**Kick-off: six-axis robot arm for stacks of folded sheets**

Print finishers still lift folded stacks by hand, all shift. We will build a six-axis industrial arm on a pedestal, with a pneumatic gripper that carries two stacks at once. We plan 1,500 arms a year. About 100 of them leave with the pedestal and gripper; the rest go to other integrators.

**Work**
- Payload 20 kg, gripper included; reach 1.65 m to the wrist centre.
- Speeds: 175°/s for the three main axes, 360°/s for forearm roll and wrist tilt, 500°/s for tool roll.
- The base covers a full turn. Forearm and tool each roll at least 360° either way.
- Each stack is 290 x 112 mm, 265 mm high and 3 kg, of loose sheets. It stays within 15° of upright.
- Stacks go from a table 950 mm high to pallet decks at 150 mm, both 1.1 m from the robot's centre, and land within 3 mm.

**Site**
- Dry hall with paper dust; 400 V three-phase, air at 6 bar. Drives and safety circuits stand in an existing cabinet.
- On the floor it fits a circle of 850 mm. Installed and loaded, it weighs at most 520 kg.
- If power or air fails, the arm stays where it is and the stacks stay held. A fitter can free each axis by hand.
- The tool face follows ISO 9409-1-50, so that integrators can fit their own tools.

**Money and shop**
- The arm may cost us 12,000 dollars to make, without cabinet, pedestal and gripper.
- We are machine builders. No single tool, die or pattern may cost more than 15,000 dollars, and fitters assemble every arm by hand.

## Design

**How high the shoulder must stand**

The gripper needs room for a 265 mm stack, a presser and its stroke. Its lowest fingers end 910 mm below the tool face, which is 85 mm below the wrist centre. So the wrist works 995 mm above the surface under the stacks: 1,945 mm above the floor at the table and 1,145 mm at the pallet.

The arm has a 150 mm forward offset, a 700 mm lower arm, and 795 mm of forearm raised 115 mm. From shoulder to wrist that makes 700 + 803 = 1,503 mm. With the arm's foot on the floor the shoulder is 445 mm high, and the table asks √(950² + 1,500²) = 1,776 mm: out of reach. An 870 mm pedestal puts the shoulder at 1,315 mm, between both wrist heights. The table then asks 1,140 mm and the pallet 965 mm.

The pedestal is a welded 580 mm pipe, wide enough to stand close under the two rear feet, at a radius of 250 mm. Its 8 mm wall weighs about 92 kg. A 16 mm wall would add 90 kg and break the 520 kg limit.

**Holding the arm without a balancer**

With the load far out, I estimate 1,490 Nm at axis 2 and 570 Nm at axis 3. A spring balancer would relieve axis 2, but it is one more hinged unit to buy, fit and service. A parallel link would bring motor 3 down to the shoulder, yet its 6 kg at 0.7 m cost only 41 Nm. I use neither.

An uncooled servo bears about 16 kPa of air-gap shear for long. For axis 2 a rotor of 62 x 123 mm gives 0.016 × π/2 × 62² × 123 = 11.9 Nm. Rated at 11.5 Nm, it yields 11.5 × 161 × 0.87 = 1,611 Nm at the joint. That is only 8% above my estimate, so the masses must be summed from the final castings before release. Axis 3 gets 4.7 × 161 × 0.85 = 643 Nm. At 175°/s both motors turn at 4,696 rpm, against 4,700 allowed.

All three main joints use bought cycloidal reducers, whose own bearings carry the arm. A plain planetary box would need a separate slewing bearing. Axis 1 takes the same motor as axis 2, and axes 4 to 6 share a third size. Three motor types instead of six serve the cost aim.

**A full turn that still ends on a stop**

A fixed stop on axis 1 loses about 15°: a 32 mm pin and a 20 mm post meet at a radius of some 207 mm. I let the pin drag the post on a slider, 33 mm each way, which gives back 18°. Polyurethane pads cushion a slow touch. In a crash the mild-steel pin bends and is replaced. Axes 2 and 3 land on larger polyurethane buffers, backed by lugs on the lower arm.

**Wrist motors in the elbow**

Motors 5 and 6 could sit at the wrist. At 2.6 kg each they would load axis 3 with 2 × 2.6 × 9.81 × 0.795 = 41 Nm, and it has only 70 Nm left. I put them in the elbow and drive through concentric shafts: a 12 mm bar inside a 27 mm tube, inside the tubular shaft that turns the wrist. The two inner shafts weigh about 2 kg, spread along the forearm.

Spur pairs and hypoid gears give 59/17 × 20 = 69:1 for axes 5 and 6. Axis 4 has two spur stages, 51:1. Its last mesh matters most. With 0.16 mm of backlash at a radius of 82.5 mm, fingers 995 mm below the axis would swing 1.9 mm. So that wheel is split, and its halves are set against opposite flanks.

| Axis | Rated / peak, Nm | What sets the rating |
|---|---|---|
| 1 | 950 / 2,400 | reducer |
| 2 | 1,600 / 3,000 | motor |
| 3 | 640 / 1,150 | motor |
| 4 | 95 / 200 | motor |
| 5 | 88 / 170 | hypoid set |
| 6 | 45 / 90 | mitre gears |

Axis 4's 95 Nm isn't shown: at 16 kPa its motor's 31 x 56 mm rotor gives 1.35 Nm, or at most 1.35 × 51 = 69 Nm. Axis 5 has the same motor and gets 1.35 × 69 = 93 Nm before gear losses, which leaves its 88 Nm in doubt too. The motor's maker must confirm more, or both ratings drop.

The wrist may hold 36 Nm at rest. Tilted 15°, the hanging load asks about 20 × 9.81 × 0.57 × sin 15° = 29 Nm, and the stacks' offset adds some 4 Nm. Held level it would ask over 100 Nm, so this gripper must work hanging.

**Castings within the tool budget**

Base, frame, lower arm and forearm are large and hollow, with machined pilots and seats. Dies of that size would cost far more than 15,000 dollars, so all are sand-cast on cores and milled. They are ductile iron. Elbow housing, wrist fork and the cast covers are aluminium A356, as iron would weigh 2.6 times as much out on the arm. Casting asks for draft, even walls and raised pads where the cutter goes.

Aluminium has its price at reducer 3. An M10 head at 45 kN presses 106 mm² with 425 MPa, about twice what A356 bears. A 3 mm ring of wear steel spreads that load.

Shafts without teeth are turned from 42CrMo4. The spur gears that we make are hobbed from 16MnCr5, hardened, and ground at their seats. Brackets are laser-cut.

**Getting cables past axes 1 and 4**

The harness rises through hollow reducer 1, inside a tube that keeps the oil out. Of the 180° each way, a coil in the base takes 50°, and the other 130° twist 1.09 m of free cable, about 120°/m. No cable is thicker than 8 mm, so motor 2 has two. The harness then runs outside the lower arm, where a fitter can reach it.

The gripper's cable and air hose cross axis 4 in one hanging loop of 960 mm, which winds round the forearm either way.

**Holding loose sheets**

Suction would lift only the top sheet, and a side clamp would rely on friction between sheets. So two fingers swing under each stack and a presser holds it from above. A 16 mm cylinder at 6 bar gives 120 N. The inner fingers are 136 mm long on pivots 222 mm apart and would collide when open, so the right side hangs 8 mm lower.

Without current the spring-return valves keep the grip on. If the air fails, a non-return valve holds it and a pressure switch stops the robot.

**Assembly and service**

The frame goes on the base with reducer 1, then come lower arm, elbow, forearm and wrist. Motors 4 to 6 go in through the elbow's rear opening once the forearm is on. With them out, the split wheel is set through their bores. Six buttons under a membrane on the base release the brakes one by one. Oil and grease plugs are reached from outside.

**Check against the brief**

- Payload: gripper and stacks are estimated at 19 to 20 kg, with no real reserve. To be weighed.
- Reach: met, 150 + 1,503 = 1,653 mm.
- Speeds: met for each axis alone. Motor 1 turns at 175/6 × 35.75 × 77/19 = 4,226 rpm of 4,700, motor 6 at 500/6 × 69.41 = 5,784 of 6,000, and motors 4 and 5 turn slower. Axes 5 and 6 together can ask more than motor 6's 6,000 rpm, so the controller slows them. The hardest reversals, by estimate, also exceed the peak torques of axes 2, 3 and 5, so it runs them slower.
- Turning ranges: met, ±180° for the base, ±400° for forearm and tool.
- Table and pallet heights: met. Upright within 15°: met by estimate. At full tilt the wrist holds 33 of 36 Nm, so the gripper's weight and centre of gravity must be measured before release. In the show motion the turns of axes 2, 3 and 5 cancel out, as in 48 − 1.5 − 46.5 = 0, and axis 4 stays at zero while stacks are held: a roll of 25° would tilt them 10° too far.
- Placing within 3 mm: to be tested.
- Floor circle: met, 740 mm. Mass: met by estimate, 457 kg.
- Supplies: met, 400 V motors and 6 bar actuators.
- Power or air failure: the arm's hold is met by estimate at axis 2, whose brake holds 18 × 161 = 2,898 Nm against 1,490. The other five axes have brakes too, but their ratings must still be checked. Grip retention is to be tested. Hand release: met with power on, by a button for each brake. In a power failure the cabinet's own 24 V is off, so a battery-backed 24 V supply in the cabinet must feed the buttons, to free someone pinned by the arm in a blackout. It isn't in the model yet and must be added to each delivery. Its 1.2 Ah would keep the hungriest brake, at 0.75 A, open for 1.2 / 0.75 = 1.6 hours at best. The arm must be slung or propped first, as it has no balancer and drops when axis 2 or 3 is released.
- Paper dust: joints have lip seals and covers have gaskets. To be tested.
- Tool face: met, with the common four-screw pattern, 50-4-M6. With six screws, tools made for it would need an adapter. Tightened to 10 kN each, four M6 screws press our gripper on with 40 kN. At a friction of 0.15 they hold 0.15 × 40,000 × 0.025 = 150 Nm of roll, against 90 Nm at axis 6's peak. The face, a ring of 63 mm outside and 31.5 mm inside, gapes only at 40 × (63² + 31.5²) / (8 × 63) = 394 Nm, against √(200² + 170²) = 262 Nm when axes 4 and 5 peak together. The gripper's four tie rods stand in pairs between the screws, 2.5 mm clear of their counterbores.
- Cost: not costed. Shared motors, one pinion for three motors and sand castings serve it. Tool prices: not costed. Assembly hours for 1,500 arms a year: still to be worked out.

Known weak spots: a wrist brake that drops in motion loads the hypoid gears to about 1.5 times their running rating. Their maker must approve that shock, or the brakes must be softer. The loop bends tightly at its clamp if a job uses all of axis 4, so it is a wear part there, and it can hang into the gripper's sweep when the forearm is raised. That stays open: it needs a guide, which isn't drawn. The elbow housing has a thick rib that is hard to feed, so the first castings get X-rayed.

design.py (build123d, millimetres) builds the pieces and their assembly, and ends with product, the parts list, where each made piece names the folder of its shop programs. Its other words: bodies: what moves as one, the first standing still; joins: how the copies of a body hold; joints: a tree, each at 0 in the pose drawn; flexible: thin and springy; stops: copies that meet at the end of a range; couples: gears, screws, belts and cables; followers: pushed along until they touch; order: each copy with the way it comes from, and how far; show: about six seconds of the product at work; stands: false if it is held, hung or bolted down; mounted: what a wall, door or bench holds; prop: only held or worked on; pushed: stays until it is moved on; yearly: how many are made in a year; spec: the ratings, loads, sizes and flows of such a product; drives: what moves each axis; tools: tool points with their payload; harnesses: wires and cables with their ends, holds and runs, cut to length; tolerances: datums, sizes and fits that matter, by piece. Part 1 of 7:

FILE: design.py
"""Six-axis industrial arm (20 kg, 1.65 m) on a pedestal, with a pneumatic gripper for two stacks of folded sheets."""
import math
from collections import namedtuple
from functools import cache

from build123d import *


# ---- Axes. Each link has x forward, y to the robot's left and z up when its axes stand at zero.
FOOT = 870
SHOULDER = (150, 445)
ARM_LENGTH, ELBOW_RISE, FOREARM_LENGTH, FLANGE_REACH = 700, 115, 795, 85
POSE = {1: 62, 2: 14, 3: -2, 4: 0, 5: 78, 6: 34}
LIMITS = {1: (-180, 180), 2: (-95, 155), 3: (-180, 75), 4: (-400, 400), 5: (-120, 120), 6: (-400, 400)}
OVERRUN = 1  # degrees from the controller's limits to the buffers of axes 1 to 3

# ---- Shop sizes
STOCK = 3  # on the machined faces of castings
LEAD_IN, SLIP, SHRINK = 0.5, 0.04, 0.02
PRESS, BOND, NIP = 0.01, 0.03, 0.04  # M7 seats of outer rings; the gap for retaining compound; what a clamped ring stands proud
CUP_FITS = (0.025, 0.035)  # seats of drawn needle cups: N6 in steel and iron, R6 in aluminium
SHIM = 0.5  # chosen from a set at assembly: it sets the preload of axes 4 and 5, and the mesh of the hypoid and mitre gears
SLIDE, FLOAT, WAVE_SHEET = 0.02, 2, 0.3  # G7 seats: one outer ring of each shaft in the forearm slides against a wave washer of this fitted height
CORD, GLAND_DEPTH, GLAND_WIDTH = 1.5, 1.2, 2.1  # O-rings, squeezed by a fifth
PITCH = {3: 0.5, 4: 0.7, 5: 0.8, 6: 1, 8: 1.25, 10: 1.5, 12: 1.75, 16: 2}
CLEAR = {3: 3.4, 4: 4.5, 5: 5.5, 6: 6.6, 8: 9, 10: 11, 12: 13.5, 16: 18.5}
HEAD = {3: 5.5, 4: 7, 5: 8.5, 6: 10, 8: 13, 10: 16, 12: 18, 16: 24}
CENTRE = [(0, 0)]


def polar(r, angle, about=(0, 0)):
    return (about[0] + r * math.cos(math.radians(angle)), about[1] + r * math.sin(math.radians(angle)))


def circle(d, count, first=0, about=(0, 0)):
    return [polar(d / 2, first + 360 * k / count, about) for k in range(count)]


def grid(us, vs, about=(0, 0)):
    return [(about[0] + u, about[1] + v) for u in us for v in vs]


def square(u, v, about=(0, 0)):
    return grid((-u, u), (-v, v), about)


Motor = namedtuple("Motor", "side length flange pilot screw holes shaft reach key stator rotor stack brake")  # stator, rotor: diameters; stack, brake: lengths
LARGE = Motor(side=120, length=235, flange=12, pilot=110, screw=8, holes=50, shaft=19, reach=50, key=6, stator=108, rotor=62, stack=123, brake=33)
MEDIUM = Motor(side=100, length=170, flange=10, pilot=80, screw=6, holes=35.4, shaft=14, reach=36, key=5, stator=84, rotor=50, stack=75, brake=20)
SMALL = Motor(side=70, length=150, flange=8, pilot=50, screw=5, holes=29, shaft=11, reach=40, key=3, stator=56, rotor=31, stack=56, brake=18)
AIR_GAP, END_TURNS, END_SHIELD = 0.6, 10, 10
MOTOR_AMPS = {1: (5.5, 0.75), 2: (7.8, 0.75), 3: (3.5, 0.5), 4: (1.8, 0.3), 5: (1.8, 0.3), 6: (1.8, 0.3)}  # winding, brake
PILOT_DEPTH, KEY_PROUD = 5.5, 0.4  # the key stands proud by this share of its width
PILOT_SEAL_Z = -3.2
LARGE_SEAL, MEDIUM_SEAL = (motor.pilot - GLAND_DEPTH for motor in (LARGE, MEDIUM))
FACE_SEAL, SEAL_LAND, WALL_RELIEF = 6, 12, 2.5  # motors 3 to 6 seal on a machined land round the pilot; the cast wall stands back from it
Reducer = namedtuple("Reducer", "hub length case bore crank screw screws case_screw case_screws seal ports")  # case: (diameter, from, to); ports: angles of the oil plugs
REDUCER_1 = Reducer(176, 76, [(204, 12, 28), (256, 28, 46), (204, 46, 72)], 70, 60, 12, circle(140, 9, 20), 10, circle(233, 16, 11.25), LARGE_SEAL, (135,))
REDUCER_2 = Reducer(160, 80, [(212, 20, 82), (168, 82, 87)], 36, 43, 12, circle(84, 12, 15), 10, [polar(94, a + b) for a in (90, 0, 180, 270) for b in (-12, 0, 12)], LARGE_SEAL, (135, 225))
REDUCER_3 = Reducer(120, 60, [(160, 20, 62), (124, 62, 66)], 28, 31, 10, circle(60, 10), 8, [polar(71, a) for a in range(-20, 201, 22)], MEDIUM_SEAL, (228, 268))
RATIO_1, RATIO_2, RATIO_3, HYPOID_TEETH, HYPOID_STARTS = 35.75, 161, 161, 40, 2
RING_PINS, SPIGOT_1 = 40, (86, 4)
# End stops of axes 2 and 3: a lug on the lower arm's inner side backs two buffers, which land on ledges of the frame and the elbow housing.
# Squeezed by 40 % they take 800 and 240 J
Stop = namedtuple("Stop", "z length top lug face screw")  # the buffers' middle and length along the arm; their inner y; x of their seats and of their faces
STOPS = {2: Stop(155, 60, -94, 28, 88, 8), 3: Stop(594, 52, -116, 40, 84, 6)}
STOP_FLOOR, BUFFER_EDGE, LEDGE_EDGE, BUFFER_INSERT = -142, -140, -138, 6
BEARINGS = {"6000": (10, 26, 8), "6800": (10, 19, 5), "6805": (25, 37, 7), "6903": (17, 30, 7), "71903": (17, 30, 7), "6204": (20, 47, 14), "5301": (12, 37, 19),
            "6012": (60, 95, 18), "61913": (65, 90, 13), "61814": (70, 90, 10), "61816": (80, 100, 10), "HK1412": (14, 20, 12), "HK2512": (25, 32, 12), "HK2516": (25, 32, 16)}
PLUG_THREAD, PLUG_PITCH, PLUG_LENGTH, PLUG_SEAT = 14, 1.5, 9, 22  # DIN 908
CLAMP_HOLES, CLAMP_HEIGHT, CLAMP_WIDTH = 26, 58, 30  # DIN 3015 group 5

# ---- Spur gears: module, teeth, profile shift
Gear = namedtuple("Gear", "module teeth shift", defaults=(0,))
PINION_1, CENTRE_GEAR = Gear(2, 19), Gear(2, 77)
MOTOR_PINION, IDLER_WHEEL, SHAFT_WHEEL = Gear(1.25, 17), Gear(1.25, 79), Gear(1.25, 59)
IDLER_PINION, TUBE_WHEEL = Gear(1.25, 12, 0.4), Gear(1.25, 132, -0.4)
WRIST_GEAR, MITRE = Gear(1.25, 32), Gear(2.5, 20)
# Off each tooth, by module: a mesh has twice this, of which its centres' errors take up to 0.09 and hardening 0.05. The bought pairs are lapped and shimmed
LAPPED = 0.02
BACKLASH = {MOTOR_PINION.module: 0.08, PINION_1.module: 0.1, MITRE.module: LAPPED}
FACE, WHEEL_4_FACE = 12, 14
KEY, KEY_SUNK, SHORT_KEY, LONG_KEY = 4, 2.5, 10, 16  # DIN 6885

# ---- Pedestal
PEDESTAL_D, PEDESTAL_WALL, PEDESTAL_PLATE, PAD = 580, 8, 20, 12
FLOOR_RING, ANCHORS = (740, 500), circle(670, 8, 22.5)

# ---- Base, about axis 1 with z = 0 under its feet
FEET = [(195, 0), (250, 120), (250, -120)]  # radius, angle
FOOT_BOLTS = [polar(*foot) for foot in FEET]
FOOT_TOP, BASE_PARTING, BASE_TOP, BASE_CEILING, TUBE_FOOT = 38, 35, 150, 128, 131
BASE_DRUM = [(0, BASE_PARTING), (207, BASE_PARTING), (203, 118, 8), (184, 142, 8), (110, 149), (100, BASE_TOP + STOCK), (0, BASE_TOP + STOCK)]
BASE_RIBS = [a for a in range(-140, 141, 20) if abs(a) not in (0, 120)]
BOX_BACK, BOX_FRONT, BOX_HALF, BOX_TOP = -400, -168, 114, 174
PAN_SEAT, PAN_SCREWS, JACKING_HOLES = 37, circle(324, 6, 30), [polar(120, a) for a in (50, 90, 130, -130, -90, -50)]
BATTERY_AT, EARTH_AT, BOX_FLOOR = (-310, 30), (-340, -55), 34
BATTERY_SCREWS = grid((0,), (-32, 32))
BASE_CLAMP, BOX_UNDER = (-235, 0), 20
# End stop of axis 1: the stop pin drags a slider against one of two buffers, which leaves the axis a full turn; in a crash the pin bends, and is replaced
SLIDER_AT, SLIDER_TRAVEL, SLIDER_FLOOR, SLIDER_TOP, KEEPER_SEAT = (-207, -1.3), 33, 168, 206, 179
SLIDER_FOOT, SLIDER_POST, SLIDER_BUFFER, KEEPER_SCREWS = (36, 70, 6), (24, 20, 2), 12, grid((-25, 25), (-60, -9, 9, 60))  # the middle four hold the slider's heel down
KEEPER_WIDTH = 68
SLIDER_WAY = (SLIDER_FOOT[0] + 0.4, SLIDER_FOOT[1] + 2 * (SLIDER_TRAVEL + SLIDER_BUFFER), 6)
ZERO_POST, ZERO_POST_TOP = (-141, 0), 182
PANEL_Z, PANEL, PANEL_WINDOW = 100, (212, 140), (176, 108)
PANEL_SCREWS = grid((-97, 0, 97), (-62, 62))
HATCH_X, HATCH, HATCH_WINDOW = -320, (110, 180), (76, 146)
HATCH_SCREWS = square(46, 81)
COVER_SHEET, PANEL_SHEET, GASKET, SQUEEZED = 3, 5, 1, 0.8
POWER_AT, SIGNAL_AT, AIR_AT, BOND_AT, BOARD_AT = (-62, 0), (-20, -38), (-20, -10), (-20, 14), (44, 0)  # on the connector plate
POWER_CUT_OUT, POWER_HOLES = (36, 113), (16, 65)  # heavy-duty bulkhead housing, size 24B
POWER_SCREWS, SIGNAL_SCREWS = square(*POWER_HOLES, POWER_AT), square(10, 10, SIGNAL_AT)
BOARD, BOARD_HOLES, BOARD_HOLE, BOARD_THICK, STANDOFF = (80, 100), square(35, 45), 3.2, 1.6, 10
BRAKE_BOARD, BRAKE_HOLES, BUTTONS = (50, 130), grid((-19, 19), (-58, 0, 58)), grid((6,), range(-45, 46, 18))

# ---- Frame, about axis 1
SKIRT_FACE, SKIRT_R, MOTOR_1_FACE, MOTOR_1_AT = 196, 132, 280, (-96, 0)
MOTOR_1_SCREWS = square(LARGE.holes, LARGE.holes, MOTOR_1_AT)
RING_R, RING_FACE, CARRIER_2_FACE, CARRIER_2_WALL, MOTOR_2_FACE = 122, -90, -72, -52, 12
NECK = [(212, 20, 118, -62, 58), (275, 12, 192, -88, 66), (350, 36, 240, -88, 22), (425, 44, 266, -88, 6)]  # z, back, front, right, left
FRAME_LUG, LUG_FACE = [(96, 540, 4), (238, 520, 4), (196, 582, 8), (192, 602, 6), (146, 602, 6), (140, 580, 8)], 5
LEDGE_BACKS = {1: [(115, 234, 6), (70, 259, 6), (88, 294, 6)], -1: [(-18, 321, 4), (27, 264, 6), (56, 264, 6), (56, 332, 6)]}  # behind the front and the rear landing of axis 2
CENTRE_BEARING_Z, VENT_TOP, VENTS = 252, 269, grid((-44,), (-82, 82))
LEDGE_Z, LEDGE_TOP, STOP_AT = 258, 274, (205, -4)
STOP_D, STOP_LENGTH, STOP_LEAN = 32, 58, 15
FRONT_SLOT, CORE_HOLE = (-8, 8, 280, 328, 7), (110, 306)
STOP_SCREWS = square(11, 35)  # clear of the pin's weld
SKIRT_PAD, FRAME_CLAMP, FRAME_PLUG = -135, (-20, -168, 252), (52, 224)
TIE_PAD, TIE_Z = 22, 520  # the harness is strapped to the frame above axis 1
BRACKET_SCREWS = grid((-20, 20), (-32,))  # from the clamp's seat

# ---- Lower arm, about axis 2
HUB_R, TOP_R, WAIST_R = 106, 82, 2500
ARM_OUT, ARM_PARTING, ARM_IN, HUB_FACE, TOP_FACE = -225, -168, -116, -154, -145
ARM_LAYERS = [(ARM_OUT, 27), (-223, 22), (-205, 3), (-200, 1), (ARM_PARTING, 0), (-131, 1), (-127, 2.5), (-118, 12), (ARM_IN, 17)]  # y, inset
ARM_ROOM = [(-68, 60, -175), (0, 70, -175), (116, 78, -175), (208, 72, -151), (248, 69, -124), (440, 60, -124), (494, 61, -124), (534, 62, -151), (616, 62, -160), (660, 52, -160), (715, 40, -160)]  # z, half width, inner y
NOTCH_FLOOR, ROOM_FLOOR, TOP_FLOOR = -203, -173, -180
ARM_WINDOW, ARM_HOLES = (215, 425, 62), [(92, 64), (668, 52)]
ARM_CLAMPS, ARM_PAD = (158, 564), -228
ARM_BOSSES, HUB_HOLE = [(40, 402), (42, 200), (36, 530)], (10, -20)
DAMPER_FACE, DAMPER_AT, DAMPER = 82, (-168, 258), (60, 12)

# ---- Elbow housing and forearm, about axis 4 above axis 3
AXIS_3 = (0, -ELBOW_RISE)
ELBOW_HALF, ELBOW_BACK, ELBOW_FRONT, ELBOW_SIDE = 113, -50, 205, 120
ELBOW_SECTION = [(0, -113), (68, -111, 14), (ELBOW_HALF, -58, 14), (ELBOW_HALF, 112, 12), (88, 135, 12), (0, 137), (-88, 135, 12), (-ELBOW_HALF, 112, 12), (-ELBOW_HALF, -58, 14), (-68, -111, 14)]
BELLY, BELLY_FRONT = [(-92, -56, 34), (-92, -232, 60), (102, -232, 24), (102, -50, 14), (-30, -50), (-46, -56)], 102
BELLY_ROOM = [(-83, -63, 26), (-83, -223, 51), (87, -223, 15), (87, -63, 4)]
NECK_FACE, CARRIER_3_FACE, CARRIER_3_WALL, MOTOR_3_FACE = -101, -83, -68, -52
RING_SEAT = -71  # a hard steel ring spreads the carrier screws' load over the aluminium
MOTOR_WALL, GEAR_WALL = 128, 140
WRIST_MOTORS, IDLER_AT = {4: (-6, 72), 5: (-47.5, 0), 6: (47.5, 0)}, (54, 72)
WRIST_MOTOR_SCREWS = [spot for at in WRIST_MOTORS.values() for spot in square(SMALL.holes, SMALL.holes, at)]
MOTOR_3_SCREWS = square(MEDIUM.holes, MEDIUM.holes, AXIS_3)
RIM_POCKETS = [(56, (-67, 8)), (46, (-73, -26)), (44, (-66, -62)), (44, (22, -76)), (44, (66, -62))]  # they keep the gear room's wall even
REAR_GEARS, FRONT_GEARS, WHEEL_4_X = 142, 156, 186
FOREARM_SCREWS = [(-97, 78), (-98, -50), (98, -50), (101, 30), (12, 123), (-52, -97), (52, -97)]
REAR_AT, REAR_COVER = (0, 37), (200, 176, 56)  # width, height, depth
SIDE_AT, SIDE_COVER = (10, -136), (164, 170, 70)
COVER_RIM = 7
ELBOW_BOSSES = [(24, 100), (24, 18), (180, 100)]
ELBOW_DRAIN, DRAIN_PLUG, FOREARM_DOWELS = (68, -200), (149, -16), [(-103, 98), (104, -12)]
ENTRY_AT, ENTRY_D, BUNDLES = (70, -190), 40, (30, 26, 22)  # the harness at the base, the arm and the elbow
ENTRY_FACE, GROMMET_LIP, ENTRY_SCREWS = BELLY_FRONT - 3, 4, grid((-30, 104), (-207, -161)) + [(-25, -184), (6, -212)]
PLATE_FACE, FOREARM_END = 222, 585
BELL = [(0, 215), (104, 215), (104, 222), (95, 226, 8), (92, 318, 90), (58, 440, 160), (50, FOREARM_END + STOCK), (0, FOREARM_END + STOCK)]
NOSE_STEP, NOSE_BORE = (548, 558), 84  # the core narrows to the shoulder of the front bearing
BELL_ROOM = [(0, 190), (43, 190), (43, 232), (84, 234, 6), (82, 316, 80), (48, 438, 160), (43.5, NOSE_STEP[0]),  # the cone's wall feeds the nose from the risers
             (NOSE_BORE / 2, NOSE_STEP[1]), (NOSE_BORE / 2, 600), (0, 600)]
BAND = [(385, 64, 33), (440, 60.5, 31), (FOREARM_END - 10, 51.5, 25), (FOREARM_END - 3, 48, 16)]  # flat sides of the cone: x, half width, half height
BAND_WALL = 9  # the core follows the flat sides, so that the wall stays even
BAND_ROOM = [(x, y - BAND_WALL, z - BAND_WALL) for x, y, z in BAND[:2]] + [(NOSE_STEP[0], 44.5, 17), (NOSE_STEP[1], 38, 14)]
FILL_PLUG, LAMP_SCREWS, LAMP_PAD = (-76, 104), [(-12, 116), (52, 116)], 226
HORN_FACE, HORNS = 295, [(-74, -72), (74, -72)]
CABLE_PLATE_CLAMP, PLATE_TIE = (-48, -138), (0, -156)
LAMP_AT, LAMP_GLAND = (204, 118, 150), 24
TUBE_FROM, TUBE_TO, WRIST_FACE = 202, 590, 605
REAR_BEARING_X, FRONT_BEARING_X, TUBE_SEAL_X = 206, 560, 575
WHEEL_SCREWS, FLANGE_SCREWS = circle(50, 8), circle(56, 8, 22.5)
BRACKET_SHEET = 3

# ---- Wrist, about the wrist centre
WRIST_BACK = WRIST_FACE - FOREARM_LENGTH
WRIST_ROWS = [(WRIST_BACK - STOCK, 66, 66, 40), (-178, 66, 66, 40), (-168, 64, 64, 36), (-90, 67, 66, 28), (-10, 69, 67, 24)]  # x, half width, half height, corner
HEAD_R, SLOT, CAP_FACE, COVER_FACE, COVER_SEAL = 69, 21, -90, 62, 106
SLOT_R, SLOT_RELIEF, CHEEK_LAND, CHEEK_STOCK, FORK_CORE = 68, 22.5, 116, 2, 90  # each cheek has a milled land round its bore, and is cast back beyond it
WRIST_SCREWS, WRIST_DOWELS, WRIST_ROOM, WRIST_SEAL = square(33, 51), [(-12, 54), (-12, -54)], (120, 76, 22), (126, 83, 25)
BULKHEAD, PINION_SEAT, PINION_NEEDLES, PINION_Y = -86, -73, -64, 37.5
HYPOID_OFFSET = math.sqrt((WRIST_GEAR.module * WRIST_GEAR.teeth) ** 2 - PINION_Y ** 2)
PINIONS = {5: (-PINION_Y, -HYPOID_OFFSET), 6: (PINION_Y, HYPOID_OFFSET)}
HYPOID_HEAD, HYPOID_RADII, HYPOID_LEAD, HYPOID_FLANK = (-46, -31), (4.6, 5.85, 6.9), 6.6, 25  # radii: root, pitch, tip
CARRIER_THICK, CARRIER_SCREWS = 14, [(-36, 20), (36, -20), (0, 27), (0, -27)]
GEAR_6_X, GEAR_5_X, PINION_END = -114, -130, -140
TILT_BEARING_Y, TRUNNION_SEAL_Y, WHEEL_SEAT, WHEEL_BACK, STUB_FROM, STUB_TO = 20, 28.5, 49, 55, 62, 76  # along axis 5
TRUNNION_FACE = TILT_BEARING_Y + BEARINGS["61816"][2]
HYPOID_SCREWS, COVER_SCREWS = circle(36, 8), circle(118, 8, 22.5)
GREASE_FACE, GREASE_PORTS = 62.5, [(0, -40), (0, 40), (-150, 0)]  # a filler above and a drain below each gear room
TILT_R, TILT_HALF, TILT_BORE, TILT_NECK, TILT_TAIL = 66, 19, 56, 70, 63
TRUNNION_SEAT, TRUNNION_PILOTS, TRUNNION_SEAL = 17.5, (77, 85), (80, 96, 7)
TILT_SCREWS, TILT_DOWELS = ([polar(34, side * a) for side in (1, -1) for a in angles] for angles in ((70, 109, 141), (125,)))
TILT_DOWEL_HOLE = 6 + SLIDE  # a slip fit in the tilt housing and both trunnions
SPINDLE_NEEDLES, FLANGE_BEARINGS, NUT_THREAD, NUT_PITCH = 47, (32, 39), 32, 1  # needles in front of the wrist centre, the ball pair behind it
MITRE_FRONT, MITRE_BACK, MITRE_SQUARE = 18.5, 29, (18, 18, 4.5)
TORQUE_PIN, TORQUE_PIN_SEAT = (0, -37), 50
TOOL_SCREWS, TOOL_DOWEL, TOOL_PILOT, TOOL_PILOT_DEPTH, TOOL_D = circle(50, 4, 45), [(25, 0)], 31.5, 6, 63  # ISO 9409-1-50-4-M6
SPINDLE_FILLET = 1.2  # behind the flange
VALVE_FACE, VALVE_TURN, VALVE_SCREWS = 86, 35, [(-16, 0), (16, 0)]
LEAD_PAD, LEAD_CLAMP_AT, LEAD_TURN = 78, (-140, 20), 10  # the valve's cable and hose are clamped on a pad of the fork
LEAD_CLAMP, LEAD_CLAMP_HEIGHT, LEAD_CLAMP_HOLES, LEAD_CLAMP_SEAT, LEAD_BORE = (30, 42, 5), 33, 26, 25, 16  # DIN 3015 group 2
LEAD_CLAMP_SCREWS = circle(LEAD_CLAMP_HOLES, 2, 90)
WRIST_LOOP = 960  # from the cable plate to that clamp: it hangs deep enough to wind round the forearm to both ends of axis 4
FLANGE_ROUND = 6  # the wrist flange's rear edge, over which the loop winds

# ---- Gripper, hanging from the flange's face
ADAPTER_Z, UNION_Z, BEAM_TOP, BEAM_UNDER = -18, -65, -163, -183
TOOL_SCREW_Z = -11  # under the heads: the tips end inside the flange, clear of the seal collar behind it
BEAM_LENGTH, BEAM_Y = 540, (-28, 47)
TIE_SCREWS = [(x, y) for y in (19, -19) for x in (7, -7)]  # between the tool screws
STACK_PILOT, STACK_SPIGOT, STACK_DOWEL = 28, 4, [(-21, 0)]  # a spigot centres and a dowel clocks each joint from the adapter to the beam
POSTS, POST_D, POST_END, POST_FLAT = (-244, 0, 244), 22, -880, -9
POST_HOLES = [-287 - 20 * k for k in range(12)]
CROSSBARS, CROSSBAR = (-377, -497), (508, 50, 6)
BAR_FACE = POST_FLAT - CROSSBAR[2]
SWIVELS, SWIVEL_Y, SWIVEL_D, SWIVEL_HEIGHT = (-180, -111, 111, 180), 15, 62, 66
SWIVEL_SCREWS, SWIVEL_PORTS = circle(50, 3, 90), [(-9, 22), (9, 42)]
HUB_TOP, HUB_COLLAR, HUB_END = -166, -203, -221
ROD_TOP, ROD_D, ROD_BORE, FINGER_TOP, FINGER = -196, 14, 9, -896, (136, 22, 6)
SET_SCREWS = [(-189, 3.4), (-213, -4.1)]  # z, and how far in front of the axis each tip bears: on the shaft's flat; through the rod's near wall on its far one
BUSH_SEAT, SWIVEL_PILOT, HUB_GROOVE = -172, 32, (19, -170.5, -169.2)  # each finger hangs on the beam by a DIN 471 circlip over a flanged bush
DROPS = (0, 8)  # the right side hangs lower, so that the inner fingers pass each other
CLAMPS, CYLINDER_Y, STROKE = (-146, 146), -47, (-16, 84)
SHELF_TOP, SHELF_SHEET, EAR_SCREWS = -346, 4, grid((-37, 37), (-371,))
RAIL, RAIL_SCREWS = (-520, -354), grid((0,), (-362, -392, -512))
CARRIAGE_Z, SLIDE_FACE, SLIDE_SHEET = -477, -28, 5
CARRIAGE_SCREWS, SPARE_HOLES = square(10, 10, (0, CARRIAGE_Z)), grid((-10, 10), (CARRIAGE_Z + 30,))
BLOCK_Z, PRESSER_Z, PRESSER_HALF = -542, -630, 45
BLOCK_SCREWS, PRESSER_SCREWS = square(8, 5, (0, BLOCK_Z)), square(10, 12, (0, -602))
STACK, STACK_Y = (290, 112), -12
SPLITTERS, SPLITTER_Y, SPLITTER_Z = (-22, -1), -42, -140
CYLINDER_PORTS = (-160, -338)

# ---- Where each link stands
FRAME = Pos(0, 0, FOOT) * Rot(0, 0, -90)
BASE = FRAME * Rot(0, 0, -POSE[1])
ARM = FRAME * Pos(SHOULDER[0], 0, SHOULDER[1]) * Rot(0, POSE[2], 0)
ELBOW = ARM * Pos(0, 0, ARM_LENGTH) * Rot(0, POSE[3], 0) * Pos(0, 0, ELBOW_RISE)
TUBE = ELBOW * Rot(POSE[4], 0, 0)
WRIST = TUBE * Pos(FOREARM_LENGTH, 0, 0)
TILT = WRIST * Rot(0, POSE[5], 0)
TOOL = TILT * Pos(FLANGE_REACH, 0, 0) * Rot(0, -90, 0) * Rot(0, 0, 90 - POSE[6])


# ======== Sketches and features ========
# A "way" is a signed axis such as "-Y". Across it, a spot is (y, z), (x, z) or (x, y); a level is the coordinate along it.

def sign(way):
    return -1 if way[0] == "-" else 1


def point(way, level, spot=(0, 0)):
    u, v = spot
    return Vector({"X": (level, u, v), "Y": (u, level, v), "Z": (u, v, level)}[way[-1]])


def seat(way, level, spot=(0, 0), turn=0):
    """A place whose z points the given way."""
    return Plane(point(way, level, spot), point(way, 0, (1, 0)), point(way, sign(way))).location * Rot(0, 0, turn)


def seats(link, way, level, spots):
    return [link * seat(way, level, spot) for spot in spots]


def across(axis, level):
    return {"X": Plane.YZ.offset(level), "Y": Plane.XZ.offset(-level), "Z": Plane.XY.offset(level)}[axis]


def outline(corners):
    """A face inside corners (u, v) or (u, v, radius)."""
    spots, edges, ends = [Vector(*c[:2]) for c in corners], [], []
    for k, (corner, p) in enumerate(zip(corners, spots)):
        a, b = (spots[k - 1] - p).normalized(), (spots[(k + 1) % len(spots)] - p).normalized()
        r, half = corner[2] if len(corner) > 2 else 0, math.acos(max(-1, a.dot(b))) / 2
        ends.append((p + a * (r / math.tan(half)), p + b * (r / math.tan(half))))
        if r:
            edges.append(Edge.make_three_point_arc(ends[-1][0], p + (a + b).normalized() * (r / math.sin(half) - r), ends[-1][1]))
    edges += [Edge.make_line(ends[k - 1][1], end[0]) for k, end in enumerate(ends) if (ends[k - 1][1] - end[0]).length > 1e-6]
    face = Face(Wire.combine(edges)[0])
    return face if face.normal_at().Z > 0 else -face


def oblong(u0, u1, v0, v1, r=0):
    return [(u0, v0, r), (u1, v0, r), (u1, v1, r), (u0, v1, r)]


def centred(w, h, r=0, at=(0, 0)):
    return oblong(at[0] - w / 2, at[0] + w / 2, at[1] - h / 2, at[1] + h / 2, r)


def inset(corners, by):
    """Anticlockwise corners, moved inward."""
    spots, moved = [Vector(*c[:2]) for c in corners], []
    for k, (corner, p) in enumerate(zip(corners, spots)):
        a, b = (Vector(0, 0, 1).cross(d).normalized() for d in (p - spots[k - 1], spots[(k + 1) % len(spots)] - p))
        q = p + (a + b) * (by / (1 + a.dot(b)))
        moved.append((q.X, q.Y, max(corner[2] - by, 2) if len(corner) > 2 and corner[2] else 0))
    return moved


def prism(axis, start, end, corners, mode=Mode.ADD, at=Location()):
    extrude(at * (across(axis, start) * outline(corners)), abs(end - start), dir=heading(at, point(axis, end - start)), mode=mode)


def layered(axis, layers, mode=Mode.ADD, at=Location()):
    """A loft through (level, corners)."""
    loft([at * (across(axis, level) * outline(corners)) for level, corners in layers], ruled=True, mode=mode)


def drafted(axis, corners, layers, mode=Mode.ADD, at=Location()):
    """A loft of one outline through (level, inset)."""
    layered(axis, [(level, inset(corners, by)) for level, by in layers], mode, at)


def spun(corners, axis="Z", spot=(0, 0), mode=Mode.ADD):
    """A revolve of corners (radius, level)."""
    revolve(seat("+" + axis, 0, spot) * (Plane.XZ * outline(corners)), Axis(point(axis, 0, spot), point(axis, 1)), mode=mode)


def rod(axis, start, end, d, spots=CENTRE, mode=Mode.ADD, tip=None):
    """Cylinders, or cones that end at the diameter tip."""
    with Locations(seats(Location(), ("+" if end > start else "-") + axis, start, spots)):
        upward = (Align.CENTER, Align.CENTER, Align.MIN)
        if tip is None:
            Cylinder(d / 2, abs(end - start), align=upward, mode=mode)
        else:
            Cone(d / 2, tip / 2, abs(end - start), align=upward, mode=mode)


def heading(link, direction):
    return ((link * Pos(Vector(direction))).position - link.position).normalized()


# ---- Turned pieces: steps (diameter, from, to) outside and inside; a step may end in a second diameter, for a cone
Turned = namedtuple("Turned", "outside inside edge", defaults=((), 0.4))


def contour(steps, edge, outward):
    """The corners (radius, z) of one side of a turned piece, with its standing edges chamfered."""
    corners = []
    for k, step in enumerate(steps):
        r0, r1, z0, z1 = step[0] / 2, step[-1 if len(step) > 3 else 0] / 2, step[1], step[2]
        before = outward * (r0 - steps[k - 1][-1 if len(steps[k - 1]) > 3 else 0] / 2) if k else 9
        after = outward * (r1 - steps[k + 1][0] / 2) if k + 1 < len(steps) else 9
        corners += [(r0 - outward * edge, z0), (r0, z0 + edge)] if r0 and before > 1.5 * edge else [(r0, z0)]
        corners += [(r1, z1 - edge), (r1 - outward * edge, z1)] if r1 and after > 1.5 * edge else [(r1, z1)]
    return [c for k, c in enumerate(corners) if not k or c != corners[k - 1]]


def turned(shape):
    inside = shape.inside or [(0, shape.outside[0][1], shape.outside[-1][2])]
    corners = contour(shape.outside, shape.edge, 1) + contour(inside, shape.edge, -1)[::-1]
    spun(corners)


# ---- Machined features. Each starts at its level and goes its depth against its way; the programs read the same tables.
Cut = namedtuple("Cut", "name kind way level size depth spots core pitch through lead_in", defaults=(CENTRE, 0, 0, False, False))


def faced(name, way, level, size, spots=CENTRE, stock=STOCK + 1, core=0):
    """Clears a circle, or an oblong (width, height, corner), down to the level; core is the opening that is already there."""
    return Cut(name, "mill", way, level + sign(way) * stock, size, stock, spots, core)


def milled(name, way, level, size, depth, spots=CENTRE, core=0):
    return Cut(name, "mill", way, level, size, depth, spots, core)


def bored(name, way, level, d, depth, spots=CENTRE, core=0, lead_in=True):
    """An IT7 seat with a lead-in."""
    return Cut(name, "bore", way, level, d, depth, spots, core, lead_in=lead_in)


def sunk(name, way, level, d, spots=CENTRE, stock=STOCK + 1):
    """A flat-bottomed spot face or counterbore, down to the level."""
    return Cut(name, "sink", way, level + sign(way) * stock, d, stock, spots)


def drilled(name, way, level, d, depth, spots=CENTRE):
    return Cut(name, "drill", way, level, d, depth, spots)


def dotted(name, way, level, d, depth, spots):
    """A shallow blind hole that ends in the drill's point."""
    return Cut(name, "dot", way, level, d, depth, spots)


def reamed(name, way, level, d, depth, spots=CENTRE, through=False):
    return Cut(name, "ream", way, level, d, depth, spots, through=through)


def tapped(name, way, level, d, depth, spots=CENTRE, through=False, pitch=0):
    return Cut(name, "tap", way, level, d, depth, spots, pitch=pitch or PITCH[d], through=through)


def countersunk(name, way, level, d, spots):
    return Cut(name, "cone", way, level, d, d / 2, spots)


def moat(size, width):
    """The middle line of a groove that leaves an oblong standing."""
    return (size[0] + width, size[1] + width, size[2] + width / 2)


def buffer_spot(stop):
    return ((BUFFER_EDGE + stop.top) / 2, stop.z)


def landing(axis, side, about):
    """The inner and the outer end of the ledge on which the front (1) or the rear (-1) buffer of axis 2 or 3 lands."""
    stop, turn = STOPS[axis], LIMITS[axis][side > 0] + side * OVERRUN
    hub, way = (0, 1) if axis == 2 else (ARM_LENGTH, -1)
    ends = [Vector(side * stop.face, stop.z - hub + way * along).rotate(Axis.Z, -way * turn) for along in (-stop.length / 2, stop.length / 2)]
    return [(about[0] + p.X, about[1] + p.Y) for p in ends]


def oil_port(name, way, level, spots, depth, stock=STOCK + 1):
    return [sunk(name + " seat", way, level, PLUG_SEAT, spots, stock), drilled(name, way, level, PLUG_THREAD - PLUG_PITCH, depth, spots),
            tapped(name + " thread", way, level, PLUG_THREAD, PLUG_LENGTH + 3, spots, pitch=PLUG_PITCH)]


def zero_mark(way, level, spot):
    """A jig-drilled dot. The two dots of a joint stand side by side at its zero."""
    return dotted("Zero mark", way, level, 3, 1.5, [spot])


def pilot_hole(cut):
    """Diameter and depth of the drilling under a thread or a reamed hole."""
    d, beyond = (round(cut.size - cut.pitch, 2), 2 * cut.pitch) if cut.kind == "tap" else (round(cut.size - 0.2, 1), 1)
    return d, cut.depth + (0 if cut.through else beyond)


def cutter(cut):
    """What one spot of a cut takes away, under z = 0."""
    if isinstance(cut.size, tuple):
        face = outline(centred(*cut.size))
        if cut.kind == "groove":
            face = Face(outline(inset(centred(*cut.size), -cut.core / 2)).outer_wire(), [outline(inset(centred(*cut.size), cut.core / 2)).outer_wire()])
        return Solid.extrude(face, (0, 0, -cut.depth))
    r, z = cut.size / 2, -cut.depth
    side = [(r, 0)] if cut.kind == "cone" else [(r + LEAD_IN, 0), (r, -LEAD_IN), (r, z)] if cut.lead_in else [(r, 0), (r, z)]
    if cut.kind in ("tap", "ream") and not cut.through:
        d, depth = pilot_hole(cut)
        side, z = side + [(d / 2, z), (d / 2, -depth)], -depth
    corners = [(0, r), (r, r), (r, z), (0, z - 0.6 * r)] if cut.kind == "dot" else [(0, 0), *side, (0, z)]
    return Solid.revolve(Plane.XZ * outline(corners), 360, Axis.Z)


def machine(cuts):
    for cut in cuts:
        with Locations(seats(Location(), cut.way, cut.level, cut.spots)):
            add(cutter(cut), mode=Mode.SUBTRACT)


def keyseat(d, middle, length=SHORT_KEY):
    return milled("Keyseat", "+X", d / 2 + 0.5, (KEY, length, KEY / 2), KEY_SUNK + 0.5, [(0, middle)])


def key_in(cut):
    return Pos(cut.level - cut.depth, 0, cut.spots[0][1])


# ---- Gears: a tooth stands on +x, and so does the keyway (width, reach from the axis)
Toothed = namedtuple("Toothed", "gear start end blank keyway", defaults=(None,))


def flank(gear, teeth=None):
    """(radius, half angle in degrees) from root to tip of an involute tooth."""
    m, z, a = gear.module, teeth or gear.teeth, math.radians(20)
    base, root, tip = m * z / 2 * math.cos(a), m * (z / 2 - 1.25 + gear.shift), m * (z / 2 + 1 + gear.shift)
    half = (math.pi / 2 + 2 * gear.shift * math.tan(a) - BACKLASH[m] / m) / z + math.tan(a) - a
    radii = [max(base, root) + (tip - max(base, root)) * f for f in (0, 0.45, 1)]
    rolls = [math.acos(base / r) for r in radii]
    curve = [(r, math.degrees(half - math.tan(t) + t)) for r, t in zip(radii, rolls)]
    return ([(root, curve[0][1])] if root < base else []) + curve


def gear_face(gear):
    edges, step = [], 360 / gear.teeth
    for k in range(gear.teeth):
        rise, fall, after = ([polar(r, (k + n) * step + s * half) for r, half in flank(gear)] for n, s in ((0, -1), (0, 1), (1, -1)))
        for side in (rise, fall):
            edges += [Edge.make_three_point_arc(*side[-3:])] + ([Edge.make_line(*side[:2])] if len(side) > 3 else [])
        edges += [Edge.make_line(rise[-1], fall[-1]), Edge.make_line(fall[0], after[0])]
    return Face(Wire.combine(edges)[0])


def tip_d(gear):
    return gear.module * (gear.teeth + 2 + 2 * gear.shift)


def toothed(shape):
    turned(shape.blank)
    gaps = Face(Wire.make_circle(tip_d(shape.gear) / 2 + 2), [gear_face(shape.gear).outer_wire()])
    extrude(Pos(0, 0, shape.start) * gaps, shape.end - shape.start, dir=(0, 0, 1), mode=Mode.SUBTRACT)
    if shape.keyway:
        width, reach = shape.keyway
        prism("Z", shape.blank.outside[0][1], shape.blank.outside[-1][2], oblong(0, reach, -width / 2, width / 2), Mode.SUBTRACT)


def meshed(gear, at, mate, mate_at=(0, 0), mate_turn=0):
    """The turn at which a gear's teeth lie in its mate's gaps."""
    line = math.degrees(math.atan2(at[1] - mate_at[1], at[0] - mate_at[0]))
    return line + 180 + 180 / gear.teeth + (line - mate_turn) * mate.teeth / gear.teeth


# ---- Sheet: a flat blank with holes (diameter, spots) and windows. A fold (axis, line, side, angle) turns up what lies on that side of the line.
Sheet = namedtuple("Sheet", "thickness corners holes windows folds", defaults=((), (), ()))
BEND_RADIUS, K_FACTOR = 1.5, 0.43  # in thicknesses


def bend_allowance(thickness, angle=90):
    return math.radians(angle) * (BEND_RADIUS + K_FACTOR) * thickness


def fold_back(thickness):
    """How far a square fold's line lies inside the folded leg's outer face."""
    return (BEND_RADIUS + 1) * thickness - bend_allowance(thickness) / 2


def flat_blank(sheet):
    with BuildSketch(mode=Mode.PRIVATE) as blank:
        if isinstance(sheet.corners, list):
            add(outline(sheet.corners))
        else:
            Circle(sheet.corners / 2)
        for d, spots in sheet.holes:
            with Locations(spots):
                Circle(d / 2, mode=Mode.SUBTRACT)
        for window in sheet.windows:
            add(outline(window), mode=Mode.SUBTRACT)
    return blank.sketch.face()

def folded(sheet):
    t, rest, far = sheet.thickness, flat_blank(sheet), 1000
    for axis, line, side, angle in sheet.folds:
        length, r = bend_allowance(t, angle), BEND_RADIUS * t
        root = Rot(0, 0, (0 if axis == "X" else 90) + (0 if side > 0 else 180)) * Pos(side * line - length / 2, 0, 0)
        rest, zones, legs = ((root.inverse() * rest).intersect(outline(oblong(a, b, -far, far))).faces() for a, b in ((-far, 0), (0, length), (length, far)))
        rest, hinge = root * rest[0], Axis((0, 0, t + r), (0, -1, 0))
        for zone in zones:
            box = zone.bounding_box()
            add(root * Solid.revolve(Plane.YZ * outline(oblong(box.min.Y, box.max.Y, 0, t)), angle, hinge))
        for leg in legs:
            add(root * Solid.extrude(Pos(-length, 0, 0) * leg, (0, 0, t)).rotate(hinge, angle))
    extrude(rest, t, dir=(0, 0, 1))


# ======== The links: each is a skin, less its cored room, less its machining ========

def foot_scoop(r, grow=0):
    return [(FOOT_TOP + 2 - grow, inset(oblong(r - 36, r + 90, -36, 36, 20), -grow)), (190, inset(oblong(r - 54, r + 90, -53, 53, 26), -grow))]


@cache
def base_foot(r):
    """A foot along +x, with the two ribs that run up to the drum."""
    with BuildPart() as foot:
        toe = [(176, -66, 4), (r + 34, -48, 10), (r + 34, 48, 10), (176, 66, 4)]
        drafted("Z", toe, [(-STOCK, 5), (14, 1), (BASE_PARTING, 0), (FOOT_TOP + 4, 1)])
        layered("Z", [(BASE_PARTING, [(120, -80, 4), (r + 32, -46, 8), (r + 32, 46, 8), (120, 80, 4)]), (146, [(122, -70, 4), (184, -57, 6), (184, 57, 6), (122, 70, 4)])])
        drafted("Z", oblong(r + 18, r + 60, -15, 15, 8), [(-6, 0), (8, 3), (13, 8)], Mode.SUBTRACT)  # crowbar notch
    return foot.part


def base_rib():
    with BuildPart() as rib:
        layered("X", [(x, [(-12, 126), (12, 126), (7, top), (-7, top)]) for x, top in ((116, 146), (128, 156), (180, 150), (190, 133))])
    return rib.part


@cache
def base_skin():
    rib, feet = base_rib(), [Rot(0, 0, angle) * base_foot(r) for r, angle in FEET]
    with BuildPart() as skin:
        spun(BASE_DRUM)
        drafted("Z", oblong(BOX_BACK - 6, BOX_FRONT, -BOX_HALF, BOX_HALF, 12), [(BOX_UNDER, 3), (BASE_PARTING, 0), (BOX_TOP - 4, 2.6), (BOX_TOP + 2, 8)])
        drafted("Z", centred(KEEPER_WIDTH, 186, 8, SLIDER_AT), [(BOX_TOP - 4, 0), (KEEPER_SEAT + STOCK, 1)])
        rod("Z", 140, ZERO_POST_TOP, 18, [ZERO_POST], tip=14)
        rod("Z", BASE_PARTING, 10, 348, mode=Mode.SUBTRACT, tip=351)
        add(feet)
        for r, angle in FEET:
            layered("Z", foot_scoop(r), Mode.SUBTRACT, Rot(0, 0, angle))
        with Locations([Rot(0, 0, angle) for angle in BASE_RIBS]):
            add(rib)
    return skin.part


@cache
def base_room():
    with BuildPart() as room:
        spun([(0, 10), (146, 10), (146, 50), (196, 50, 6), (193, 114, 6), (178, 132, 6), (104, 136, 6), (92, BASE_CEILING - 2), (0, BASE_CEILING - 2)])
        prism("X", BOX_BACK + 14, -180, centred(2 * BOX_HALF - 22, 126, 10, (0, BOX_FLOOR + 63)))
        prism("X", -182, -150, oblong(-80, 80, 50, 122, 10))
        prism("X", BOX_BACK - 10, BOX_BACK + 16, centred(*PANEL_WINDOW, 6, (0, PANEL_Z)))
        prism("Z", 150, BOX_TOP + 10, centred(*HATCH_WINDOW, 8, (HATCH_X, 0)))
        for r, angle in FEET:
            layered("Z", foot_scoop(r, 12), Mode.SUBTRACT, Rot(0, 0, angle))
        rod("Z", 100, BASE_TOP + 10, 52)
    return room.part


BASE_CUTS = [
    tapped("Jacking holes", "+Z", BASE_TOP, 8, 18, JACKING_HOLES, through=True),
    zero_mark("+Z", ZERO_POST_TOP, ZERO_POST),
    *(faced("Foot", "-Z", 0, 166, [polar(r + (4 if r < 200 else -20), angle)]) for r, angle in FEET),
    faced("Pan seat", "-Z", PAN_SEAT, 346, core=280),
    sunk("Carrier screw seats", "-Z", BASE_CEILING, 22, REDUCER_1.screws),
    drilled("Foot bolts", "-Z", 0, CLEAR[16], FOOT_TOP + 3, FOOT_BOLTS),
    drilled("Clamp screws", "-Z", BOX_UNDER, CLEAR[6], BOX_FLOOR - BOX_UNDER, grid(BASE_CLAMP[:1], (-CLAMP_HOLES, CLAMP_HOLES))),
    tapped("Pan screws", "-Z", PAN_SEAT, 5, 10, PAN_SCREWS),
    bored("Guide sleeves", "-Z", 0, 25, 10, FOOT_BOLTS[1:]),
    faced("Carrier seat", "+Z", BASE_TOP, 222, core=48),
    faced("Hatch seat", "+Z", BOX_TOP, (HATCH[0] + 8, HATCH[1] + 8, 12), [(HATCH_X, 0)]),
    faced("Keeper seat", "+Z", KEEPER_SEAT, (KEEPER_WIDTH + 8, 194, 11), [SLIDER_AT]),
    milled("Slider way", "+Z", KEEPER_SEAT, SLIDER_WAY, KEEPER_SEAT - SLIDER_FLOOR, [SLIDER_AT]),
    tapped("Keeper screws", "+Z", KEEPER_SEAT, 6, 13, [(SLIDER_AT[0] + x, SLIDER_AT[1] + y) for x, y in KEEPER_SCREWS]),
    milled("Cable way", "+Z", BASE_TOP, 56, 26, core=48),
    bored("Carrier pilot", "+Z", BASE_TOP, SPIGOT_1[0], SPIGOT_1[1] + 1, core=56),
    bored("Cable tube seat", "+Z", BASE_TOP - SPIGOT_1[1] - 1, 60, BASE_TOP - SPIGOT_1[1] - 1 - TUBE_FOOT, core=56),
    sunk("Bolt seats", "+Z", FOOT_TOP, 36, FOOT_BOLTS),
    drilled("Carrier screws", "+Z", BASE_TOP, CLEAR[12], 25, REDUCER_1.screws),
    tapped("Hatch screws", "+Z", BOX_TOP, 5, 10, [(HATCH_X + x, y) for x, y in HATCH_SCREWS]),
    tapped("Battery screws", "-Z", BOX_UNDER, 4, BOX_FLOOR - BOX_UNDER, [(BATTERY_AT[0] + x, BATTERY_AT[1] + y) for x, y in BATTERY_SCREWS], through=True),
    tapped("Earth screw", "-Z", BOX_UNDER, 5, BOX_FLOOR - BOX_UNDER, [EARTH_AT], through=True),
    faced("Connector plate seat", "-X", BOX_BACK, (2 * BOX_HALF + 16, 176, 11), [(0, PANEL_Z)], stock=7),
    tapped("Connector plate screws", "-X", BOX_BACK, 5, 10, [(y, PANEL_Z + z) for y, z in PANEL_SCREWS]),
]


@cache
def frame_skin():
    with BuildPart() as skin:
        spun([(0, SKIRT_FACE - STOCK), (SKIRT_R, SKIRT_FACE - STOCK), (SKIRT_R, 266, 14), (0, 278)])
        spun([(0, RING_FACE), (RING_R - 2, RING_FACE, 4), (RING_R, 0), (RING_R - 1, 8, 6), (86, MOTOR_2_FACE + STOCK), (0, MOTOR_2_FACE + STOCK)], "Y", SHOULDER)
        layered("Z", [(z, [(back + 4, right, 14), (front - 42, right, 10), (front - 2, -46, 10), (front, 0), (front - left / 4, left, 3), (back + left / 4, left, 3), (back, 0)]) for z, back, front, right, left in NECK])
        drafted("Y", FRAME_LUG, [(-78, 5), (-74, 2), (0, 0), (LUG_FACE, 4)])
        drafted("Y", [(-162, MOTOR_1_FACE + 5, 4), (-162, 258, 8), (-120, 216, 4), (48, 216, 4), (48, MOTOR_1_FACE + 5, 4)], [(-66, 2), (0, 0), (66, 2)])  # motor pad
        drafted("Y", oblong(140, 240, LEDGE_Z - 4, LEDGE_TOP + 2, 5), [(-50, 3), (-46, 1.5), (0, 0), (38, 1.5), (42, 3)])
        drafted("Y", centred(72, 36, 8, (FRAME_CLAMP[0], 220)), [(SKIRT_PAD - 2, 1.5), (-90, 0)])
        drafted("Y", oblong(TIE_PAD, 72, TIE_Z - 32, TIE_Z + 12, 3), [(-14, 0.3), (0, 0), (10, 0.2)])
        for side, root in ((1, -40), (-1, -72)):
            ledge = (landing(2, side, SHOULDER) + LEDGE_BACKS[side])[::-side]
            drafted("Y", ledge, [(LEDGE_EDGE, 0.8), (STOPS[2].top, 0), (root, -1)])
        rod("Y", -90, -128, 34, [FRAME_PLUG], tip=30)
        rod("Y", CARRIER_2_FACE - STOCK, RING_FACE, REDUCER_2.hub - 3 * STOCK, [SHOULDER], Mode.SUBTRACT, tip=REDUCER_2.hub - 2 * STOCK)
    return skin.part


@cache
def frame_room():
    """The gear room of axis 1, the harness's way past the neck, and the hollow that runs up the neck and round the shoulder."""
    with BuildPart() as room:
        spun([(0, 180), (99, 180), (99, 227, 3), (120, 228, 6), (120, 257, 8), (53, 263, 5), (52, 250, 2), (34, 250), (34, 350), (0, 350)])
        rod("Z", 264, 257, 18, MOTOR_1_SCREWS[2:], Mode.SUBTRACT, tip=16)  # bosses keep the inner screws of motor 1 out of the oil room
        spun([(78, -56, 8), (106, -56, 8), (106, -10, 8), (78, -10, 8)], "Y", SHOULDER)
        layered("Z", [(268, oblong(56, 160, -66, 44, 24)), (320, oblong(50, 194, -70, 22, 30)), (356, oblong(70, 218, -54, 0, 20))])
        prism("X", 150, 240, oblong(*FRONT_SLOT))
        rod("Y", 0, 70, 40, [CORE_HOLE])
        rod("Y", CARRIER_2_WALL + STOCK, 30, 100, [SHOULDER])
    return room.part


FRAME_CUTS = [
    faced("Case seat", "-Z", SKIRT_FACE, 2 * SKIRT_R + 8, core=190),
    bored("Case pilot", "-Z", SKIRT_FACE, 204, 28, core=194),
    bored("Centre gear bearing", "-Z", 250, 90 - PRESS, CENTRE_BEARING_Z + 10 - 250, core=64),
    faced("Stop bracket seat", "-Z", LEDGE_Z, (66, 104, 11), [(STOP_AT[0] + 8, STOP_AT[1])], stock=5),
    tapped("Case screws", "-Z", SKIRT_FACE, 10, 20, REDUCER_1.case_screws),
    tapped("Vents", "-Z", VENT_TOP - 11, 10, 14, VENTS, through=True),
    tapped("Stop bracket screws", "-Z", LEDGE_Z, 8, 12, [(STOP_AT[0] + x, STOP_AT[1] + y) for x, y in STOP_SCREWS]),
    faced("Motor 1 seat", "+Z", MOTOR_1_FACE, (140, 140, 11), [MOTOR_1_AT], stock=6),
    bored("Motor 1 pilot", "+Z", MOTOR_1_FACE, LARGE.pilot, PILOT_DEPTH + 0.5, [MOTOR_1_AT]),
    milled("Pinion room", "+Z", MOTOR_1_FACE - PILOT_DEPTH, 46, LARGE.reach + 2 - PILOT_DEPTH, [MOTOR_1_AT]),
    bored("Cable tube seal", "-Z", CENTRE_BEARING_Z + 10, 75, 9, core=64),
    tapped("Motor 1 screws", "+Z", MOTOR_1_FACE, 8, 15, MOTOR_1_SCREWS),
    bored("Carrier seat", "-Y", RING_FACE, REDUCER_2.hub, CARRIER_2_FACE - RING_FACE, [SHOULDER]),
    milled("Input gear way", "-Y", CARRIER_2_FACE, 44, 25, [SHOULDER]),
    faced("Cable bracket seat", "-Y", SKIRT_PAD, (84, 48, 11), [(FRAME_CLAMP[0], 220)]),
    drilled("Carrier screws", "-Y", CARRIER_2_FACE, CLEAR[12], 24, [(SHOULDER[0] + x, SHOULDER[1] + z) for x, z in REDUCER_2.screws]),
    tapped("Cable bracket screws", "-Y", SKIRT_PAD, 6, 10, [(FRAME_CLAMP[0] + x, FRAME_CLAMP[2] + z) for x, z in BRACKET_SCREWS]),
    *oil_port("Oil plug", "-Y", -126, [FRAME_PLUG], 48),
    faced("Motor 2 seat", "+Y", MOTOR_2_FACE, 204, [SHOULDER], stock=16, core=96),
    milled("Carrier screw room", "+Y", MOTOR_2_FACE, 106, MOTOR_2_FACE - CARRIER_2_WALL, [SHOULDER]),
    bored("Motor 2 pilot", "+Y", MOTOR_2_FACE, LARGE.pilot, PILOT_DEPTH + 0.5, [SHOULDER], core=106),
    tapped("Motor 2 screws", "+Y", MOTOR_2_FACE, 8, 15, square(LARGE.holes, LARGE.holes, SHOULDER)),
    tapped("Tie mount", "-X", TIE_PAD, 6, 12, [(0, TIE_Z - 20)]),
    zero_mark("-X", SHOULDER[0] - RING_R + 1.8, (RING_FACE + 8, SHOULDER[1])),
]
